Storage engineers who run servers with external disk shelves or tape drives need a card that joins the two: an external SAS host bus adapter for a PCI Express slot. It runs day and night. Some servers have full-height slots and some low-profile ones, so one card must suit both, changed over with a screwdriver. Rack servers blow air along the card and out through its end plate; tower servers blow it across the card.

The drivers are written for one controller chip, so that chip is fixed. The maker builds small electronic and metal goods. Its forming tools may have one side slide at most, and it has no gauge yet for the cable plug.

| Item | Target or limit |
|---|---|
| Volume | 50,000 a year |
| Host slot | PCIe 3.0 x8, low profile: board at most 167.65 × 68.9 mm, 1.57 ± 0.13 mm thick at the contacts; parts at most 14.47 mm high in front, 2.67 mm behind |
| End plates | PCIe standard, 120 and 79.2 mm long, 18.42 mm wide, 0.86 mm thick |
| Cable ports | two SFF-8088, four 6 Gb/s lanes each |
| Controller | 27 mm square, 2.2 mm high, 22 mm lid; 8.3 W, of which 6.5 W at 1.0 V; at most 110 °C |
| Host air | 0 to 55 °C, 1.5 m/s |
| Power | at most 12 W, from the slot's 12 V |
| Cable pull | 50 N straight out on each port, both at once |
| Radio noise | Class A; no air opening in an end plate over 3 mm |
| Mass | at most 130 g with both end plates |
| Works cost | at most 30 dollars without the controller |

The designer's answer:

**What the slot, the chip and the cables ask**

The slot standard fixes the board's outline, its contact tongue and both end plates, which I call brackets. My freedom lies in three places: the ports, the cooling and the way the card is held together.

- Heat: 8.3 W leaves one chip, with 110 − 55 = 55 K to spend.
- Power: a linear regulator on the 1.0 V rail would draw 6.5 A × 12 V = 78 W. The rails therefore come from switching regulators, and the card's budget is 9.8 W.
- Cable pull: 2 × 50 = 100 N must reach the chassis without passing through the receptacles' solder tails.

**Where things sit on the board**

The ports stand at the bracket end. The controller is centred 75 mm from that end, above the contact tongue (45 to 96.3 mm), so the host lanes are short. One board takes either bracket on the same two holes, 53.9 mm apart.

| Choice | Taken | Rejected | Why it loses |
|---|---|---|---|
| Port housing | one cage for both ports | two cages, each with screws on both sides | 2 × 25.2 = 50.4 mm wide at the front screws; the bracket screws' heads leave 48.3 mm |
| Plug bay | open above, closed by a sheet cover | cored from the mouth | the core grows to 24.5 mm; at 0.5° draft the mouth opens 0.21 mm a side, against 0.08 mm |
| Cooling | host's air | fan on the sink | a wearing part in constant duty, and cost |
| Sink shape | pins | straight fins | they block one of the two air directions |
| Sink metal | aluminium, 16 g | copper, 52 g | the card reaches 144 g |

**Guiding two plugs and holding their pull**

The cage is die-cast zinc, 7.6 mm high over its two bays, which stand at 18.9 mm pitch. A 0.8 mm floor carries the plug in front. Further back the bay opens downward over the receptacle, and a 0.8 mm roof holds the plug's tip level. One die half forms each, and the single slide forms the mouths. Two ribs in each bay stop the plug's shell 0.5 mm before its contact card can bottom.

The latch has two hooks for each plug, 25 N on each. The roof web ahead of a latch window is 1.5 mm long and 0.72 mm thick. As a loose beam of 3.5 mm span it sees 25 × 3.5 / 4 / (0.72 × 1.5² / 6) = 81 MPa, less than half of the zinc's yield.

Four M2 screws clamp the cage from below. To hold 100 N by friction at 0.15, each needs 100 / (0.15 × 4) = 167 N of clamp. Two posts, 1.85 mm in 2.0 mm holes, set the cage to the receptacles.

**Closing the radio gaps**

The cover is 0.25 mm nickel silver. Its back flap has 14 legs soldered to ground. Between them are eight openings of 1.9 × 0.5 mm for the signal pairs from the receptacles' rear contacts.

At the front, a collar on the cage backs a ring of conductive foam, 1.5 mm thick. The gap to the bracket is 0.94 mm at board level and 1.10 mm at the collar's top, so the foam is squeezed by 37 to 27 %. The collar drops 1.5 mm into a notch in the board's end, which gives the ring metal below the ports too. The foam is stuck to the cage, so it stays there when the bracket is changed.

**Getting 8.3 W out under 14.47 mm**

The sink is 43 × 43.5 × 10.4 mm with a 1.6 mm base. Of its 15 × 15 pins, eight give way to two pockets for the fasteners, which leaves 217. Their surface and the base's come to about 0.0114 m².

A silicone pad, 21 mm square and 0.45 mm thick as fitted, costs 8.3 × 0.00045 / (3 × 0.000441) = 2.8 K. The sink then needs 8.3 / (0.0114 × 52) = 14 W/m²K from the air, before the chip's own resistance is counted.

Two sprung push pins on a diagonal hold the sink. Each spring has seven working coils of 0.6 mm wire on a 4 mm mean diameter: 70,000 × 0.6⁴ / (8 × 4³ × 7) = 2.5 N/mm. Pressed from 12 to 6.95 mm it gives 12.8 N. The pair puts 25.6 N / 441 mm² = 58 kPa on the pad. Screws would need nuts behind the board, and more labour.

**Brackets that hold, breathe and change over**

Each bracket has two ears under the board. A plain thread in 0.86 mm sheet has under two turns of M3, so a 1 mm collar is drawn out, which makes 3.7 turns. The full-height plate has 125 vents of 1.6 mm (251 mm²). The low-profile one has 54 of 1.9 mm (153 mm²), so it breathes less well.

**Making 50,000 a year**

| Piece | Material | Process | What it asks of the shape |
|---|---|---|---|
| Circuit board | FR4, eight layers | etched, plated, routed, bevelled | rounded inside corners |
| Cage body | zinc, nickel plated | die casting, tapping, plating, staking | draft; bays open above or below |
| Cage cover | nickel silver, bare | progressive die | one thickness, legs two thicknesses wide |
| Gasket | conductive foam | steel-rule die | plain band |
| Thermal pad | filled silicone | steel-rule die | round corners |
| Heat sink | aluminium 6063-T6, black anodised | extrusion, sawing, milled pockets, cross-cuts | one fin pitch, flat base |
| Springs | stainless 304 | coiling | closed ends |
| Brackets | steel DC01, nickel plated | progressive die | reliefs beside bends, one bend radius |

Controller, receptacles, push pins and screws are bought.

**Order of assembly**

1. Solder the board's parts, with controller and receptacles.
2. Lay the cover on the cage, head its four studs over and swage the collar's edge down. Stick on the gasket.
3. Lower the cage over the receptacles, drive four M2 screws from below, then solder the cover's legs.
4. Fit springs and push pins to the sink, stick on the pad, and press the sink home.
5. Slide the bracket over the ports and drive two M3 screws. Lock them with lacquer.
6. Load the firmware, test all lanes and pack the spare bracket.

**Check against the brief**

| Target | Verdict |
|---|---|
| Volume | dies, extrusion and coiling suit 50,000 a year; the lines' capacity is still to be worked out |
| Board outline and thickness | met at nominal size: 167.65 × 68.9 × 1.57 mm; length and width stand at their limits, so the drawing must allow them no plus tolerance |
| Height in front | met: the sink's top stands at 13.05 mm; the board's soldered parts are held to the same limit |
| Height behind | missed at worst: the M3 screws' tips stand out 2.43 mm, but a 4.24 mm screw in a 1.44 mm board gives 2.80 mm against 2.67 mm, so the screws must be ordered at most 4.1 mm long; the board's soldered parts are held to the limit |
| End plates | met: 120 and 79.2 mm to the screw tab's underside, 18.42 mm wide up to the standard's sideways step at the tab, 0.86 mm thick |
| Change with a screwdriver | met: two screws |
| Ports, 6 Gb/s lanes, PCIe 3.0 x8 link | to be tested |
| Controller at most 110 °C | to be tested at 55 °C and 1.5 m/s, with the low-profile bracket and in both air directions |
| Power at most 12 W | budgeted at 9.8 W, not yet proved: the 1.5 W beyond the controller must be worked out from the chosen regulators and small parts |
| Cable pull | to be tested: the latch web has margin, but slip at the screws and bending at the bracket's ears are unproved |
| Class A | to be tested |
| Air openings at most 3 mm | met: 1.6 and 1.9 mm |
| Mass at most 130 g | open: 108 g with both brackets; the board's small soldered parts, not counted here, may add up to 22 g and must be weighed |
| Works cost | not costed; prices must be added up against the 30 dollars before release; served by the cast cage with one slide, the extruded sink, the host's air and one board for both slots |

**Weak spots still open**

- The port's mouth, keys, latch windows and plug stop, and the receptacle's place, are assumed sizes. They must be held against the SFF-8088 drawing or a plug gauge before the cage's die is cut.
- The controller's ball map must be confirmed with the chip maker before boards are ordered.
- If the cage slips, the cover's solder legs take load before the posts touch their holes. The screws' torque must be set to keep each clamp above 167 N, or the posts must fit without play.
- The gasket overlaps the nearest vents by up to 0.6 mm, so the heat test must run with it fitted.
- A thumb's push of 45 N on the sink's side may leave only about 0.15 mm of each push-pin barb hooked. That is an estimate, still to be tested.

design.py (build123d, millimetres) builds the pieces and their assembly, and ends with product, the parts list, where each made piece names the folder of its shop programs. Its other words: bodies: what moves as one, the first standing still; joins: how the copies of a body hold; flexible: thin and springy; order: each copy with the way it comes from, and how far; show: about six seconds of the product at work; stands: false if it is held, hung or bolted down; mounted: what a wall, door or bench holds; set: formed after fitting; beside: lies by the product; part_of: the larger machine; yearly: how many are made in a year; spec: the ratings, loads, sizes and flows of such a product; tools: tool points with their payload.

FILE: design.py
"""Low-profile PCIe x8 host bus adapter with two external SFF-8088 SAS ports."""
from math import atan2, cos, degrees, radians, sin, tan

from build123d import *

# On the card, x runs from the bracket end, y from the finger edge, and heights from the board's top face.

# Board: PCIe CEM low profile, x8 tongue
BOARD_L, BOARD_W, BOARD_T = 167.65, 68.9, 1.57
SEAT_Y, BODY_Y, ROUTER_R = 4.5, 12.75, 1
LUG_END, GUARD_FROM, GUARD_TO = 15, 33.35, 41.35
NOTCH_W, NOTCH_DEPTH = 44, 1.7  # takes the cage's collar
TONGUE_FROM, TONGUE_TO, TONGUE_CHAMFER = 45, 96.3, 0.5
KEY_X, KEY_W, KEY_DEPTH = 57.15, 1.9, 8.4
BEVEL_ANGLE, BEVEL_DEPTH = 20, 1.2
EAR_X, EAR_YS, M3_CLEAR = 7.5, (9.5, 63.4), 3.2
TOOLING_HOLES = [(15.2, 63.9), (162.6, 16.3)]
HEADER_AT, HEADER_PITCH, LEAD_HOLE = (36.2, 59.8), 2.54, 1
PROBE_HOLES = [(120.7, 63.8), (123.2, 66.3), (125.8, 63.8), (134, 64), (136.6, 64)]

# Controller, pad and heat sink
SINK_AT = (75, 38)
CHIP, CHIP_H, SUBSTRATE_H, LID = 27, 2.2, 1.3, 22
PAD, PAD_R, PAD_T, PAD_SQUEEZE = 21, 1, 0.5, 0.05  # a tenth, at the springs' 58 kPa
FINS, FIN_PITCH, FIN_T, CROSS_CUT = 15, 3, 1, 1.5
SINK_H, SINK_BASE, POCKET_D = 10.4, 1.6, 7
SINK_L, SINK_W = (FINS - 1) * FIN_PITCH + FIN_T, FINS * FIN_PITCH - CROSS_CUT
SINK_Z = CHIP_H + PAD_T - PAD_SQUEEZE
PIN_OFFSET, PIN_HOLE = 16.5, 3
PIN_PLACES = [(-PIN_OFFSET, PIN_OFFSET), (PIN_OFFSET, -PIN_OFFSET)]
PIN_HEAD_D, PIN_HEAD_H, PIN_TOP = 4.7, 1.3, 12.5
PIN_STEM_D, BARB_D, BARB_H, BARB_LAND, BARB_LEAD = 2.9, 3.6, 1.8, 0.4, 18
PIN_SLIT_H, PIN_SLIT_ROOT, PIN_SLIT_W = 6.5, 1.1, 2  # the sink bears near the legs' root, so a side push hardly closes them
PIN_STEM_L, PIN_NECK_D, PIN_SEAT_L = 7.3, 2, 1  # the neck runs free inside the spring
SPRING_D, SPRING_WIRE, SPRING_COILS = 4.6, 0.6, 7
SPRING_FREE = 12  # 12.8 N as fitted
SPRING_L = PIN_TOP - PIN_HEAD_H - SINK_Z - SINK_BASE

# Receptacle: SFF-8086, 2 x 13 contacts at 0.8, the rows half a pitch apart; its housing and its place in the cage are assumed
JACK_X, JACK_L, JACK_W, JACK_H = 20.5, 10.5, 13.4, 5.35
CARD_SLOT_W, CARD_SLOT_H, CARD_SLOT_DEPTH, CARD_SLOT_Z = 11.8, 1.2, 6.5, 3.5
CONTACTS, CONTACT_PITCH, TAIL_L, TAIL_W = 13, 0.8, 1.4, 0.25
FRONT_ROW, REAR_ROW = (1.2, -CONTACT_PITCH / 4), (11.2, CONTACT_PITCH / 4)
PEG_X, PEG_Y, PEG_D, PEG_HOLE = 5.5, 5.7, 1.4, 1.55

CAGE_Y, CAGE_W, CAGE_H, CAGE_NOSE, CAGE_REAR, NOSE_R, DRAFT = 36.4, 38.6, 7.6, 6, 33, 0.4, 1
PORT_W, PORT_H, PORT_PITCH, FLOOR_T = 17.8, 6, 18.9, 0.8
PORT_YS, ROOF_Z = (-PORT_PITCH / 2, PORT_PITCH / 2), FLOOR_T + PORT_H
BORE_END, BORE_DRAFT, FLOOR_END, SHUT_OFF, RAMP_L = 2.6, 0.5, 18.5, 4, 1.6
STOP_X, STOP_L, STOP_OUT = JACK_X + CARD_SLOT_DEPTH - 0.5, 1.2, 1.5  # the plug's shell stops before its card can bottom
REAR_WALL, TAIL_GAP_W, TAIL_GAP_H = 1.1, 13.8, 0.8
COLLAR_FRONT, COLLAR_REAR, COLLAR_W, COLLAR_H, COLLAR_DROP = -0.1, 1, 41, 9, 1.5
LATCH_X, LATCH_Y, LATCH_L, LATCH_W = -3.6, 4.5, 1.8, 2.2
KEY_RIB_W, KEY_RIB_DROP, KEY_RIB_R, KEY_SLOT_W = 1.2, 0.9, 0.5, 1.5
SIDE_KEY_X, SIDE_KEY_Z, SIDE_KEY_OUT, SIDE_KEY_H = -5, 5.1, 0.7, 0.7
BOSS_XS, BOSS_Y, BOSS_D = (9.5, 24.3), 20.2, 3.7
BOSS_PLACES = [(x, side * BOSS_Y) for x in BOSS_XS for side in (-1, 1)]
M2, M2_CORE, M2_CLEAR, TAP_DEPTH, DRILL_DEPTH = 2, 1.6, 2.3, 4.2, 5.2
POST_X, POST_Y, POST_D, POST_FLAT, POST_L, POST_HOLE = 15.5, 16, 1.85, 1.1, 2.6, 2
POST_PLACES = [(POST_X, -POST_Y), (POST_X, POST_Y)]
STUD_Y, STUD_D, STUD_HEAD_D, STUD_HEAD_H = 19.9, 1.2, 1.9, 0.3
STUD_PLACES = [(x, side * STUD_Y) for x in BOSS_XS for side in (-1, 1)]
SWAGE_W, SWAGE_OUT, SWAGE_BITE = 36, 0.6, 0.4
RIB_X, RIB_L, RIB_OUT = 16.9, 4, 20.1
LUG_Y, LUG_L, LUG_W = 19.2, 2.6, 0.7
COVER_T, COVER_R, COVER_PLAY, LOBE_OUT = 0.25, 0.3, 0.1, 21.6
SIDE_FLAP_XS, SIDE_FLAP_L, SIDE_FLAP_DROP = (2.4, 29.1), 3.4, 3
BACK_FLAP_X, LANE_GAP_H = 33.4, 0.5
LEG_W, LEG_L = 0.5, 2.1  # solder legs of the back flap, one on each side of every pair
LEG_YS = [y + REAR_ROW[1] + 3 * k * CONTACT_PITCH for y in PORT_YS for k in range(-3, 4)]
GASKET_T, GASKET_BAND = 1.5, 1.5  # stuck to the collar, and squeezed by a third between it and the bracket

# Brackets: PCIe CEM. Their x is the card's y, their y the height, their z runs in from the outer face.
SHEET, BEND_R, FACE_X = 0.86, 0.5, -1.9
BRACKET_W, LOW = 18.42, -2.8
HIGH, MIDDLE = LOW + BRACKET_W, LOW + BRACKET_W / 2
FOOT_W, FOOT_L, FOOT_R = 10.2, 7.5, 1.9
RELIEF_W, RELIEF_FLARE, RELIEF_PAST, CORNER_R = 1.2, 0.9, 0.6, 0.4
EAR_W, EAR_H, M3, THREAD_COLLAR_H = 6.4, 12.6, 3, 1
WINDOW_W, WINDOW_LOW, WINDOW_HIGH, WINDOW_R, VENT_WEB = 39.2, -0.4, 7.9, 0.9, 0.6
SCREW_SLOT_W = 4.42
FULL_L, FULL_TAB_X, FULL_TAB_H, FULL_SCREW_H = 120, 104.86, 11.4, 5.08
FULL_JOG_X, FULL_JOG_HIGH, FULL_JOG_LOW = 97.6, 2.54, 3.17
FULL_NOTCH_Y, FULL_NOTCH_W, FULL_NOTCH_DEPTH = 3.3, 3.4, 4.1
FULL_LIP, FULL_LIP_H, FULL_HOOD, FULL_HOOD_H = (11.6, 80), 3.6, (22.5, 59.7), 5.6
FULL_VENT_D, FULL_VENT_FIRST, FULL_VENT_PITCH = 1.6, (-3.25, MIDDLE - 4.95), (1.775, 1.65)
FULL_VENT_COLUMNS, FULL_VENT_ROWS = [*range(41), *range(47, 59)], 7
SHORT_L, SHORT_TAB_X, SHORT_TAB_H, SHORT_SCREW_H = 79.2, 68.1, 11.8, 6.35
SHORT_TAB_SHIFT, SHORT_NOTCH = 3.6, 3
SHORT_LIP, SHORT_LIP_H = (14.8, 62.6), 4.5
SHORT_VENT_D, SHORT_VENT_FIRST, SHORT_VENT_PITCH = 1.9, (-2.1, 1.35), (1.925, 1.65)
SHORT_VENT_ROWS = {0: (2, 4), 1: (1, 3, 5), 2: (0, 2, 4, 6), 3: (1, 3, 5, 7), 8: (2, 4), 9: (1, 3, 5),
                   **{column: (6 - column % 2,) for column in range(10, 31)},
                   31: (1, 3, 5), 32: (2, 4, 6), 33: (1, 3, 5), 34: (0, 2, 4), 35: (1, 3, 5)}
SPARE_AT, SPARE_TURN = (17.5, 44.8), 29.8

EAR_ROOT, LIP_ROOT = -BOARD_T + BEND_R, HIGH - SHEET - BEND_R  # where the bends begin
RISE = SHEET + BEND_R  # from the outer face to the end of an inward bend
ON_FLOOR = (Align.CENTER, Align.CENTER, Align.MIN)
FROM_LEFT = (Align.MIN, Align.CENTER)


def rounded(corners):
    """A face through corners (x, y) or (x, y, radius)."""
    with BuildSketch() as face:
        with BuildLine():
            FilletPolyline([corner[:2] for corner in corners], radius=[sum(corner[2:]) for corner in corners], close=True)
        make_face()
    return face.sketch


def both_sides(corners):
    """The corners, and back along their mirror image in the x axis."""
    return corners + [(x, -y, *radius) for x, y, *radius in reversed(corners)]


def bent_leg(root, outward, up, corners, thickness, radius):
    """A square bend that starts at root, on the sheet's inner face, and the leg (along, height) beyond it."""
    root, outward, up = Vector(root), Vector(outward), Vector(up)
    along = outward.cross(up)
    sense = along.X + along.Y
    start, end = sorted((sense * corners[0][0], sense * corners[-1][0]))
    with BuildPart() as leg:
        with BuildSketch(Plane(root, along, -outward)):
            with Locations((start, 0)):
                Rectangle(end - start, thickness, align=(Align.MIN, Align.MAX))
        revolve(axis=Axis(root + up * radius, along), revolution_arc=90)
        with BuildSketch(Plane(root + up * radius + outward * (radius + thickness), along, -outward)):
            add(rounded([(sense * a, *rest) for a, *rest in corners]))
        extrude(amount=thickness, dir=-outward)
    return leg.part


def board_outline():
    c, gap_r, key_r = TONGUE_CHAMFER, (TONGUE_FROM - GUARD_TO) / 2 - 0.1, KEY_W / 2 - 0.05
    key_from, key_to = KEY_X - KEY_W / 2, KEY_X + KEY_W / 2
    notch_from, notch_to = CAGE_Y - NOTCH_W / 2, CAGE_Y + NOTCH_W / 2
    return [(0, SEAT_Y, ROUTER_R), (LUG_END, SEAT_Y, c), (LUG_END, BODY_Y, ROUTER_R), (GUARD_FROM, BODY_Y, ROUTER_R),
            (GUARD_FROM, SEAT_Y, c), (GUARD_TO, SEAT_Y, c), (GUARD_TO, BODY_Y, gap_r), (TONGUE_FROM, BODY_Y, gap_r),
            (TONGUE_FROM, c), (TONGUE_FROM + c, 0), (key_from - c, 0), (key_from, c), (key_from, KEY_DEPTH, key_r),
            (key_to, KEY_DEPTH, key_r), (key_to, c), (key_to + c, 0), (TONGUE_TO - c, 0), (TONGUE_TO, c),
            (TONGUE_TO, BODY_Y, ROUTER_R), (BOARD_L, BODY_Y, ROUTER_R), (BOARD_L, BOARD_W, ROUTER_R), (0, BOARD_W, ROUTER_R),
            (0, notch_to, c), (NOTCH_DEPTH, notch_to, ROUTER_R), (NOTCH_DEPTH, notch_from, ROUTER_R), (0, notch_from, c)]


EAR_HOLES = [(EAR_X, y) for y in EAR_YS]
PIN_HOLES = [(SINK_AT[0] + x, SINK_AT[1] + y) for x, y in PIN_PLACES]
CAGE_HOLES = [(x, CAGE_Y + y) for x, y in BOSS_PLACES]
POST_HOLES = [(x, CAGE_Y + y) for x, y in POST_PLACES]
LEG_HOLES = [(BACK_FLAP_X + COVER_T / 2, CAGE_Y + y) for y in LEG_YS]
JACK_PLACES = [(JACK_X, CAGE_Y + y) for y in PORT_YS]


def make_board():
    pegs = [(x + PEG_X, y + side * PEG_Y) for x, y in JACK_PLACES for side in (-1, 1)]
    leads = [(HEADER_AT[0] + k * HEADER_PITCH, HEADER_AT[1]) for k in range(4)] + PROBE_HOLES + LEG_HOLES
    drop = BEVEL_DEPTH * tan(radians(BEVEL_ANGLE))
    with BuildPart() as board:
        with BuildSketch():
            add(rounded(board_outline()))
            for places, d in ((EAR_HOLES + TOOLING_HOLES, M3_CLEAR), (PIN_HOLES, PIN_HOLE), (CAGE_HOLES, M2_CLEAR),
                              (POST_HOLES, POST_HOLE), (pegs, PEG_HOLE), (leads, LEAD_HOLE)):
                with Locations(*places):
                    Circle(d / 2, mode=Mode.SUBTRACT)
        extrude(amount=BOARD_T)
        with BuildSketch(Plane.YZ.offset(TONGUE_FROM)):  # lead-in bevels of the tongue
            Polygon((0, 0), (BEVEL_DEPTH, 0), (0, drop), align=None)
            Polygon((0, BOARD_T), (0, BOARD_T - drop), (BEVEL_DEPTH, BOARD_T), align=None)
        extrude(amount=TONGUE_TO - TONGUE_FROM, mode=Mode.SUBTRACT)
    return board.part


def make_controller():
    with BuildPart() as chip:
        Box(CHIP, CHIP, SUBSTRATE_H, align=ON_FLOOR)
        Box(LID, LID, CHIP_H, align=ON_FLOOR)
    return chip.part


def make_thermal_pad():
    with BuildPart() as pad:
        with BuildSketch():
            RectangleRounded(PAD, PAD, PAD_R)
        extrude(amount=PAD_T)
    return pad.part


def make_heat_sink():
    with BuildPart() as sink:
        Box(SINK_L, SINK_W, SINK_BASE, align=ON_FLOOR)
        with BuildSketch(Plane.XY.offset(SINK_BASE)):
            with GridLocations(FIN_PITCH, FIN_PITCH, FINS, FINS):
                Rectangle(FIN_T, FIN_PITCH - CROSS_CUT)
            with Locations(*PIN_PLACES):
                Circle(POCKET_D / 2, mode=Mode.SUBTRACT)
        extrude(amount=SINK_H - SINK_BASE)
        with Locations(*PIN_PLACES):
            Hole(PIN_HOLE / 2)
    return sink.part


def make_push_pin():
    """Its origin is the barb's shoulder, which bears on the board's back."""
    with BuildPart() as pin:
        Cylinder(PIN_STEM_D / 2, PIN_STEM_L, align=ON_FLOOR)
        Cylinder(PIN_NECK_D / 2, BOARD_T + PIN_TOP, align=ON_FLOOR)
        with Locations((0, 0, BOARD_T + PIN_TOP - PIN_HEAD_H)):  # the head, and under it the seat that centres the spring
            Cylinder(PIN_HEAD_D / 2, PIN_HEAD_H, align=ON_FLOOR)
            Cylinder(PIN_STEM_D / 2, PIN_SEAT_L, align=(Align.CENTER, Align.CENTER, Align.MAX))
        chamfer(pin.edges().sort_by(Axis.Z)[-1], 0.15)
        with BuildSketch():  # barbs as wide as the stem; closed, they just pass their hole
            SlotOverall(BARB_D, PIN_STEM_D)
        extrude(amount=-BARB_LAND)
        extrude(pin.faces().sort_by(Axis.Z)[0], amount=BARB_H - BARB_LAND, taper=BARB_LEAD)
        with BuildSketch(Plane.XZ):  # the legs taper, and so bend evenly
            add(rounded(both_sides([(-BARB_H, PIN_SLIT_W / 2), (0, PIN_SLIT_W / 2), (PIN_SLIT_H, PIN_SLIT_ROOT / 2, 0.3)])), rotation=90)
        extrude(amount=PIN_STEM_D, both=True, mode=Mode.SUBTRACT)
    return pin.part


def make_spring():
    # the room that the coil takes as fitted
    with BuildPart() as spring:
        Cylinder(SPRING_D / 2, SPRING_L, align=ON_FLOOR)
        Hole(SPRING_D / 2 - SPRING_WIRE)
    return spring.part


def make_receptacle():
    with BuildPart() as jack:
        with BuildSketch():
            Rectangle(JACK_L, JACK_W, align=FROM_LEFT)
        extrude(amount=JACK_H)
        with BuildSketch(Plane.YZ):  # slot for the plug's paddle card
            with Locations((0, CARD_SLOT_Z)):
                Rectangle(CARD_SLOT_W, CARD_SLOT_H)
        extrude(amount=CARD_SLOT_DEPTH, mode=Mode.SUBTRACT)
        chamfer(jack.faces().sort_by(Axis.X)[0].inner_wires()[0].edges(), 0.3)
        with BuildSketch():  # rear solder tails; the front row lies under the housing
            with Locations(REAR_ROW), GridLocations(0, CONTACT_PITCH, 1, CONTACTS):
                Rectangle(TAIL_L, TAIL_W)
        extrude(amount=TAIL_W)
        with BuildSketch():
            with Locations((PEG_X, -PEG_Y), (PEG_X, PEG_Y)):
                Circle(PEG_D / 2)
        extrude(amount=-1.2)
    return jack.part


def port_bore():
    """The room for one plug in the cage's nose, round its two keys."""
    with BuildPart() as bore:
        with BuildSketch(Plane.YZ.offset(BORE_END)) as section:
            with Locations((0, FLOOR_T + PORT_H / 2)):
                Rectangle(PORT_W, PORT_H)
            with Locations((0, ROOF_Z)):
                Rectangle(KEY_RIB_W, 2 * KEY_RIB_DROP, mode=Mode.SUBTRACT)
            fillet(section.vertices().group_by(Axis.Y)[1], KEY_RIB_R)
        extrude(amount=-BORE_END - CAGE_NOSE - 1, taper=-BORE_DRAFT)
        with BuildSketch(Plane.YZ.offset(BORE_END)):
            with Locations((PORT_W / 2, SIDE_KEY_Z)):
                Rectangle(2 * SIDE_KEY_OUT, SIDE_KEY_H)
        extrude(amount=SIDE_KEY_X - BORE_END, taper=BORE_DRAFT, mode=Mode.SUBTRACT)
    return bore.part


STEP_OVER = Plane.YZ.offset(FLOOR_END).rotated((0, SHUT_OFF, 0))  # here a bay's floor ends and its roof begins


def front_bay():
    """The room for one plug behind the nose: it has a floor, and the cover closes it above."""
    with BuildPart() as bay:
        with BuildSketch(Plane.XY.offset(FLOOR_T)):
            with Locations((BORE_END, 0)):
                Rectangle(FLOOR_END, PORT_W, align=FROM_LEFT)
        extrude(amount=CAGE_H, taper=-DRAFT)
        split(bisect_by=STEP_OVER, keep=Keep.BOTTOM)
    return bay.part


def rear_bay():
    """The room round one receptacle, open below. Its roof holds the plug's tip down, and two ribs stop it"""
    with BuildPart() as bay:
        with BuildSketch(Plane.XY.offset(ROOF_Z)):
            Rectangle(CAGE_REAR - REAR_WALL, PORT_W, align=FROM_LEFT)
            with Locations((STOP_X, -PORT_W / 2), (STOP_X, PORT_W / 2)):
                Rectangle(STOP_L, 2 * STOP_OUT, align=FROM_LEFT, mode=Mode.SUBTRACT)
        extrude(amount=-ROOF_Z, taper=-DRAFT)
        with BuildSketch(Plane.XZ):  # lead-in under the roof
            Polygon((FLOOR_END, ROOF_Z), (FLOOR_END + RAMP_L, ROOF_Z), (FLOOR_END, ROOF_Z + RAMP_L / 2), align=None)
        extrude(amount=PORT_W / 2, both=True)
        with BuildSketch():  # the rear wall bridges the solder tails
            with Locations((CAGE_REAR - REAR_WALL / 2, 0)):
                Rectangle(2 * REAR_WALL, TAIL_GAP_W)
        extrude(amount=TAIL_GAP_H, taper=SHUT_OFF)
        split(bisect_by=STEP_OVER)
    return bay.part


def cage_side(half, lobe):
    """Corners along one side of the cage or its cover, round two bosses and the rib between them."""
    def bulge(x, length, out, r):
        return [(x - length / 2 - (out - half) / 2, half, 0.5), (x - length / 2 + (out - half) / 4, out, r),
                (x + length / 2 - (out - half) / 4, out, r), (x + length / 2 + (out - half) / 2, half, 0.5)]

    return [*bulge(BOSS_XS[0], BOSS_D, lobe, 1.6), *bulge(RIB_X, RIB_L, RIB_OUT, 0.5), *bulge(BOSS_XS[1], BOSS_D, lobe, 1.6)]

def make_cage_body(tapped=True, staked=True):
    half, cover_top = CAGE_W / 2, CAGE_H + COVER_T
    stud_h = COVER_T + STUD_HEAD_H * (1 if staked else (STUD_HEAD_D / STUD_D) ** 2)
    with BuildPart() as cage:
        with BuildSketch():  # shell, screw bosses and ribs
            add(rounded(both_sides([(-CAGE_NOSE - 1, half), *cage_side(half, BOSS_Y + BOSS_D / 2), (CAGE_REAR, half)])))
        extrude(amount=CAGE_H)
        draft(cage.faces().filter_by(Plane.XY, reverse=True), Plane.XY, DRAFT)
        split(bisect_by=Plane.YZ.offset(-CAGE_NOSE))
        with BuildSketch() as collar:  # it backs the gasket all round
            with Locations((COLLAR_FRONT, 0)):
                Rectangle(COLLAR_REAR - COLLAR_FRONT, COLLAR_W, align=FROM_LEFT)
        extrude(amount=COLLAR_H, taper=DRAFT)
        extrude(collar.sketch, amount=-COLLAR_DROP, taper=DRAFT)
        fillet(cage.edges().filter_by(Axis.X).filter_by_position(Axis.X, -CAGE_NOSE, 0).group_by(Axis.Z)[-1], NOSE_R)
        with Locations(*[(0, y) for y in PORT_YS]):
            for room in (port_bore, front_bay, rear_bay):
                add(room(), mode=Mode.SUBTRACT)
        with BuildSketch(Plane.XY.offset(CAGE_H)):  # latch windows and key slots
            for y in PORT_YS:
                with Locations((LATCH_X, y - LATCH_Y), (LATCH_X, y + LATCH_Y)):
                    RectangleRounded(LATCH_L, LATCH_W, 0.3)
                with Locations((-CAGE_NOSE - 1, y)), GridLocations(0, KEY_RIB_W + KEY_SLOT_W, 1, 2):
                    Rectangle(CAGE_NOSE, KEY_SLOT_W, align=FROM_LEFT)
        extrude(amount=ROOF_Z - CAGE_H, mode=Mode.SUBTRACT)
        with BuildSketch():  # a round and a flat post set the ports to the receptacles
            with Locations(POST_PLACES[0]):
                Circle(POST_D / 2)
            with Locations(POST_PLACES[1]):
                SlotOverall(POST_D, POST_FLAT)
        extrude(amount=-POST_L, taper=DRAFT)
        chamfer(cage.edges().group_by(Axis.Z)[0], 0.3)
        with BuildSketch(Plane.XY.offset(CAGE_H)):  # lugs that locate the cover
            with Locations((RIB_X, -LUG_Y), (RIB_X, LUG_Y)):
                SlotOverall(LUG_L, LUG_W)
        extrude(amount=COVER_T)
        with Locations(*[(x, y, CAGE_H) for x, y in STUD_PLACES]):
            Cylinder(STUD_D / 2, stud_h, align=ON_FLOOR)
        if staked:  # the studs' heads, and the collar's rear edge, swaged down on the cover's front to close that seam
            with Locations(*[(x, y, cover_top) for x, y in STUD_PLACES]):
                Cylinder(STUD_HEAD_D / 2, STUD_HEAD_H, align=ON_FLOOR)
            with Locations((COLLAR_REAR, 0, cover_top)):
                Box(2 * SWAGE_BITE, SWAGE_W, COLLAR_H, align=ON_FLOOR, mode=Mode.SUBTRACT)
                Box(2 * SWAGE_OUT, SWAGE_W, STUD_HEAD_H, align=ON_FLOOR)
        if tapped:
            with Locations(*BOSS_PLACES):
                Cylinder(M2 / 2, TAP_DEPTH, align=ON_FLOOR, mode=Mode.SUBTRACT)
                Cylinder(M2_CORE / 2, DRILL_DEPTH, align=ON_FLOOR, mode=Mode.SUBTRACT)
    return cage.part


def cover_sheet():
    """The cover's top, and its five flaps: (root, outward, up, corners). The side flaps bear on the drafted walls."""
    half = CAGE_W / 2 - COVER_R - (CAGE_H - COVER_R - SIDE_FLAP_DROP) * tan(radians(DRAFT))
    rear, back_half, board = BACK_FLAP_X - COVER_R, half - 2 * COVER_R, CAGE_H - COVER_R
    front_flap, rear_flap = ([(x, half), (x + SIDE_FLAP_L, half)] for x in SIDE_FLAP_XS)
    top = both_sides([(COLLAR_REAR, half), *front_flap, *cage_side(half, LOBE_OUT), *rear_flap, (rear, back_half)])

    def edge(y):
        """The back flap stands on the board, and arches over each pair of tracks."""
        return board - LANE_GAP_H * any(abs(y - port) < CONTACTS * CONTACT_PITCH / 2 for port in PORT_YS)

    down, tip = (0, 0, -1), board + LEG_L
    legs = [(y + side * LEG_W / 2, drop, 0.2) for y in LEG_YS for side, drop in ((-1, edge(y - 1)), (-1, tip), (1, tip), (1, edge(y + 1)))]
    flaps = [((rear, 0, 0), (1, 0, 0), down, [(-back_half, 0), (-back_half, board, 0.4), *legs, (back_half, board, 0.4), (back_half, 0)])]
    for x in SIDE_FLAP_XS:
        corners = [(x, 0), (x, SIDE_FLAP_DROP, 0.4), (x + SIDE_FLAP_L, SIDE_FLAP_DROP, 0.4), (x + SIDE_FLAP_L, 0)]
        flaps += [((0, side * half, 0), (0, side, 0), down, corners) for side in (1, -1)]
    return top, flaps


def make_cage_cover():
    top, flaps = cover_sheet()
    with BuildPart() as cover:
        with BuildSketch():
            add(rounded(top))
            with Locations(*STUD_PLACES):
                Circle(STUD_D / 2 + COVER_PLAY, mode=Mode.SUBTRACT)
            with Locations((RIB_X, -LUG_Y), (RIB_X, LUG_Y)):
                SlotOverall(LUG_L + 2 * COVER_PLAY, LUG_W + 2 * COVER_PLAY, mode=Mode.SUBTRACT)
        extrude(amount=COVER_T)
        for flap in flaps:
            add(bent_leg(*flap, COVER_T, COVER_R))
    return cover.part


def make_gasket():
    with BuildPart() as gasket:
        with BuildSketch():
            RectangleRounded(CAGE_W + 2 * GASKET_BAND, CAGE_H + 2 * GASKET_BAND, GASKET_BAND)
            Rectangle(CAGE_W, CAGE_H, mode=Mode.SUBTRACT)
        extrude(amount=GASKET_T)
    return gasket.part


def relief(x, way, edge, root):
    """Corners of the notch that lies beside a bend at x, from the plate's edge to the bend."""
    floor = root + (RELIEF_PAST if root > edge else -RELIEF_PAST)
    return [(x + way * (RELIEF_W + RELIEF_FLARE), edge, 1), (x + way * RELIEF_W, floor, CORNER_R), (x, floor, CORNER_R), (x, root)]


def side_slot(edge, centre, height, width):
    """Corners of a round-ended slot that opens to a tab's side, from the bend toward the tip."""
    end, r = centre + (width / 2 if centre > edge else -width / 2), width / 2
    return [(edge, height - r, CORNER_R), (end, height - r, r - 0.05), (end, height + r, r - 0.05), (edge, height + r, CORNER_R)]


def bracket_sheet(full):
    """A bracket's plate, its legs (root, outward, up, corners) and its vent holes (x, y, d)."""
    length, tab_x, lip = (FULL_L, FULL_TAB_X, FULL_LIP) if full else (SHORT_L, SHORT_TAB_X, SHORT_LIP)
    tip, tab_root, taper = tab_x - length, tab_x - BEND_R, (BRACKET_W - FOOT_W) / 2
    ears = [(y - EAR_W / 2, y + EAR_W / 2) for y in EAR_YS]
    plate = [(tip, LOW + taper, FOOT_R), (tip + FOOT_L, LOW + taper, 1), (tip + FOOT_L + taper, LOW, 1),
             *relief(ears[0][0], -1, LOW, EAR_ROOT), *relief(ears[0][1], 1, LOW, EAR_ROOT)[::-1], *relief(ears[1][0], -1, LOW, EAR_ROOT)]
    if full:
        low, high = LOW - FULL_JOG_LOW, HIGH - FULL_JOG_HIGH
        plate += [*relief(ears[1][1], 1, LOW, EAR_ROOT)[::-1], (FULL_JOG_X, LOW, 1), (FULL_JOG_X + FULL_JOG_LOW, low, 1),
                  (tab_root, low), (tab_root, high), (FULL_JOG_X + FULL_JOG_HIGH, high, 1), (FULL_JOG_X, HIGH, 1)]
        top, r = FULL_TAB_H - BEND_R, FULL_NOTCH_W / 2
        tab = [(low, 0), *side_slot(low, LOW, FULL_SCREW_H - BEND_R, SCREW_SLOT_W), (low, top, 1),
               (FULL_NOTCH_Y - r, top, CORNER_R), (FULL_NOTCH_Y - r, top - FULL_NOTCH_DEPTH, r - 0.05),
               (FULL_NOTCH_Y + r, top - FULL_NOTCH_DEPTH, r - 0.05), (FULL_NOTCH_Y + r, top, CORNER_R), (high, top, 1), (high, 0)]
        h, hood = FULL_LIP_H - RISE, FULL_HOOD_H - RISE
        lip_edge = [(lip[0], h, 1), (FULL_HOOD[0], h, CORNER_R), (FULL_HOOD[0], hood, 1),
                    (FULL_HOOD[1], hood, 1), (FULL_HOOD[1], h, CORNER_R), (lip[1], h, 1)]
        grid = [(c, row) for c in FULL_VENT_COLUMNS for row in range(FULL_VENT_ROWS) if (c + row) % 2]
        d, first, pitch = FULL_VENT_D, FULL_VENT_FIRST, FULL_VENT_PITCH
    else:
        low, high = LOW + SHORT_TAB_SHIFT, HIGH + SHORT_TAB_SHIFT
        plate += [(ears[1][1], EAR_ROOT), (ears[1][1], low, CORNER_R), (tab_root, low), (tab_root, HIGH)]
        top, screw = SHORT_TAB_H - BEND_R, SHORT_SCREW_H - BEND_R
        tab = [(low, 0), *side_slot(low, low + SHORT_NOTCH / 2, screw, SHORT_NOTCH), (low, top, 1), (high, top, 1),
               *side_slot(high, HIGH, screw, SCREW_SLOT_W)[::-1], (high, 1, CORNER_R), (HIGH, 1, CORNER_R), (HIGH, 0)]
        lip_edge = [(x, SHORT_LIP_H - RISE, 1) for x in lip]
        grid = [(c, row) for c, rows in SHORT_VENT_ROWS.items() for row in rows]
        d, first, pitch = SHORT_VENT_D, SHORT_VENT_FIRST, SHORT_VENT_PITCH
    plate += [*relief(lip[1], 1, HIGH, LIP_ROOT), *relief(lip[0], -1, HIGH, LIP_ROOT)[::-1],
              (tip + FOOT_L + taper, HIGH, 1), (tip + FOOT_L, HIGH - taper, 1), (tip, HIGH - taper, FOOT_R)]
    legs = [((0, LIP_ROOT, SHEET), (0, 1, 0), (0, 0, 1), [(lip[0], 0), *lip_edge, (lip[1], 0)]),
            *[((0, EAR_ROOT, SHEET), (0, -1, 0), (0, 0, 1), [(a, 0), (a, EAR_H - RISE, 2), (b, EAR_H - RISE, 2), (b, 0)]) for a, b in ears],
            ((tab_root, 0, 0), (1, 0, 0), (0, 0, -1), tab)]
    vents = [(first[0] + c * pitch[0], first[1] + row * pitch[1], d) for c, row in grid]
    return plate, legs, [(x, y, d) for x, y, d in vents if abs(x - CAGE_Y) > WINDOW_W / 2 + VENT_WEB + d / 2 or y > WINDOW_HIGH + d / 2]


WINDOW = [(CAGE_Y + side * WINDOW_W / 2, y, WINDOW_R)
          for side, y in ((-1, WINDOW_LOW), (1, WINDOW_LOW), (1, WINDOW_HIGH), (-1, WINDOW_HIGH))]


def make_bracket(full=True):
    plate, legs, vents = bracket_sheet(full)
    with BuildPart() as bracket:
        with BuildSketch():
            add(rounded(plate))
            add(rounded(WINDOW), mode=Mode.SUBTRACT)
            with Locations(*[vent[:2] for vent in vents]):
                Circle(vents[0][2] / 2, mode=Mode.SUBTRACT)
        extrude(amount=SHEET)
        for leg in legs:
            add(bent_leg(*leg, SHEET, BEND_R))
        with Locations(Plane.XZ.offset(BOARD_T)), Locations(*[(y, EAR_X - FACE_X) for y in EAR_YS]):  # collars, 3.7 turns of M3
            Cylinder((M3 + SHEET) / 2, SHEET + THREAD_COLLAR_H, align=ON_FLOOR)
            Cylinder(M3 / 2, SHEET + THREAD_COLLAR_H, align=ON_FLOOR, mode=Mode.SUBTRACT)
    return bracket.part


def make_short_bracket():
    return make_bracket(full=False)


def make_screw(d, length, head_d, head_h):
    """ISO 7045 pan head with a cross recess."""
    with BuildPart() as screw:
        Cylinder(head_d / 2, head_h, align=ON_FLOOR)
        fillet(screw.edges().sort_by(Axis.Z)[-1], head_h / 2)
        Cylinder(d / 2, length, align=(Align.CENTER, Align.CENTER, Align.MAX))
        chamfer(screw.edges().sort_by(Axis.Z)[0], d / 8)
        with Locations((0, 0, head_h / 2)):
            Box(d, d / 5, head_h, align=ON_FLOOR, mode=Mode.SUBTRACT)
            Box(d / 5, d, head_h, align=ON_FLOOR, mode=Mode.SUBTRACT)
    return screw.part


CARD = Pos(0, 0, FULL_JOG_LOW - LOW) * Rot(0, 0, 90)  # the board's top face
BACK = CARD * Pos(0, 0, -BOARD_T)
CAGE = CARD * Pos(0, CAGE_Y)
SINK = CARD * Pos(*SINK_AT)
SPARE_TILT = atan2(EAR_H - SHORT_LIP_H, HIGH + BOARD_T)
SPARE = Pos(*SPARE_AT, HIGH * sin(SPARE_TILT) + SHORT_LIP_H * cos(SPARE_TILT)) * Rot(0, 0, SPARE_TURN) * Rot(180 + degrees(SPARE_TILT), 0, 0)

if __name__ == "__main__":
    receptacle, spring, push_pin = make_receptacle(), make_spring(), make_push_pin()
    cage_screw, bracket_screw = make_screw(M2, 5, 4, 1.6), make_screw(M3, 4, 5.6, 2.4)
    assembly = Compound(children=[
        BACK * make_board(),  # Circuit board-1
        SINK * make_controller(),  # Controller-1
        *[CARD * Pos(*at) * receptacle for at in JACK_PLACES],  # Receptacle
        CAGE * make_cage_body(),  # Cage body-1
        CAGE * Pos(0, 0, CAGE_H) * make_cage_cover(),  # Cage cover-1
        *[BACK * Pos(*at) * Rot(180, 0, 0) * cage_screw for at in CAGE_HOLES],  # Cage screw
        CAGE * Plane.YZ.offset(FACE_X + SHEET).location * Pos(0, CAGE_H / 2) * make_gasket(),  # Cage gasket-1
        SINK * Pos(0, 0, SINK_Z - PAD_T) * make_thermal_pad(),  # Thermal pad-1
        SINK * Pos(0, 0, SINK_Z) * make_heat_sink(),  # Heat sink-1
        *[SINK * Pos(*at, SINK_Z + SINK_BASE) * spring for at in PIN_PLACES],  # Spring
        *[BACK * Pos(*at) * push_pin for at in PIN_HOLES],  # Push pin
        CARD * Plane.YZ.offset(FACE_X).location * make_bracket(),  # Full-height bracket-1
        *[CARD * Pos(*at) * bracket_screw for at in EAR_HOLES],  # Bracket screw
        SPARE * make_short_bracket(),  # Low-profile bracket-1
    ])

UP, DOWN, FRONT = [0, 0, 1], [0, 0, -1], [0, -1, 0]
product = {
    "name": "External SAS host bus adapter, PCIe x8 card",
    "yearly": 50000,
    "part_of": "server",
    "pieces": {
        "Circuit board": {"folder": "board", "material": "FR4", "finish": "green"},
        "Controller": {"bought": "SAS controller chip, BGA-676 27 x 27, 8.3 W", "finish": "nickel", "grams": 6},
        "Receptacle": {"bought": "SFF-8086 mini-SAS receptacle, 26 contacts, right angle, surface mount", "finish": "black plastic", "grams": 1.2},
        "Cage body": {"folder": "cage_body", "material": "zinc", "finish": "nickel", "set": True,
                      "threads": [{"male": False, "d": M2, "pitch": 0.4, "from": [x, y, 0], "to": [x, y, TAP_DEPTH]} for x, y in BOSS_PLACES]},
        "Cage cover": {"folder": "cage_cover", "material": "nickel silver", "finish": "nickel"},
        "Cage screw": {"bought": "ISO7045 M2x5"},  # with a locking patch on the thread
        "Cage gasket": {"folder": "cage_gasket", "material": "foam", "finish": "#4a3630 foam"},  # nickel-copper plated foam with a conductive adhesive back
        "Thermal pad": {"folder": "thermal_pad", "material": "silicone", "finish": "grey rubber"},  # ceramic-filled gel, Shore 00 30, 3 W/mK
        "Heat sink": {"folder": "heat_sink", "material": "aluminium 6063-T6", "finish": "black anodised"},
        "Spring": {"folder": "spring", "material": "stainless steel 304", "finish": "stainless steel"},
        "Push pin": {"bought": "heat sink push pin, hard brass, 2.9 stem for a 3 mm hole", "material": "brass", "finish": "brass", "grams": 0.6, "flexible": True},
        "Full-height bracket": {"folder": "full_bracket", "material": "steel DC01", "finish": "nickel"},
        "Low-profile bracket": {"folder": "short_bracket", "material": "steel DC01", "finish": "nickel"},
        "Bracket screw": {"bought": "ISO7045 M3x4"},  # locked by a dab of lacquer at the head
    },
    "bodies": {"card": []},
    "joins": [["Controller-1", "Circuit board-1", "solder"], ["Receptacle-1", "Circuit board-1", "solder"], ["Receptacle-2", "Circuit board-1", "solder"],
              ["Cage body-1", "Cage cover-1", "stake"], ["Thermal pad-1", "Heat sink-1", "glue"],  # the pad's own tacky face
              ["Cage cover-1", "Circuit board-1", "solder"], ["Cage gasket-1", "Cage body-1", "glue"],
              ["Push pin-1", "Circuit board-1", "snap"], ["Push pin-2", "Circuit board-1", "snap"]],
    "order": [
        {"put": ["Circuit board-1"]},
        {"put": ["Controller-1", "Receptacle-1", "Receptacle-2"], "from": UP, "travel": 10},
        {"group": "cage", "steps": [{"put": ["Cage body-1"]}, {"put": ["Cage cover-1"], "from": UP, "travel": 15},
                                    {"put": ["Cage gasket-1"], "from": FRONT, "travel": 15}]},
        {"put": ["@cage"], "from": UP, "travel": 15},
        {"put": [f"Cage screw-{k}" for k in (1, 2, 3, 4)], "from": DOWN, "travel": 10},
        *[{"group": f"pin {k}", "steps": [{"put": [f"Push pin-{k}"]}, {"put": [f"Spring-{k}"], "from": DOWN, "travel": 20}]} for k in (1, 2)],
        {"group": "cooler", "steps": [{"put": ["Heat sink-1"]}, *[{"put": [f"@pin {k}"], "from": UP, "travel": 20} for k in (1, 2)],
                                      {"put": ["Thermal pad-1"], "from": DOWN, "travel": 10}]},
        {"put": ["@cooler"], "from": UP, "travel": 15},
        {"put": ["Full-height bracket-1"], "from": FRONT, "travel": 25},
        {"put": ["Bracket screw-1", "Bracket screw-2"], "from": UP, "travel": 20},
        {"put": ["Low-profile bracket-1"], "from": UP, "travel": 25},
    ],
    "show": [{"light": beat % 2 == 0, "seconds": 1} for beat in range(6)],
    "stands": False,
    "mounted": ["Full-height bracket-1"],  # the host's slot holds the tongue as well
    "beside": ["Low-profile bracket-1"],
    "spec": {
        "mates": [["Circuit board-1", "PCIe card"], ["Full-height bracket-1", "PCIe bracket"], ["Low-profile bracket-1", "PCIe bracket"],
                  ["Cage body-1", "SFF-8088 port"]],
        "swap": {"pull": [-1, 0, 0], "grip": "Circuit board-1", "tools": True},
        "air": {"in": [0, 1, 0], "watts": 9.8, "rise": 10, "m_s": 1.5},
        "volts": 12, "watts": 9.8, "ambient": 55, "grams": 108,  # with both brackets
    },
}
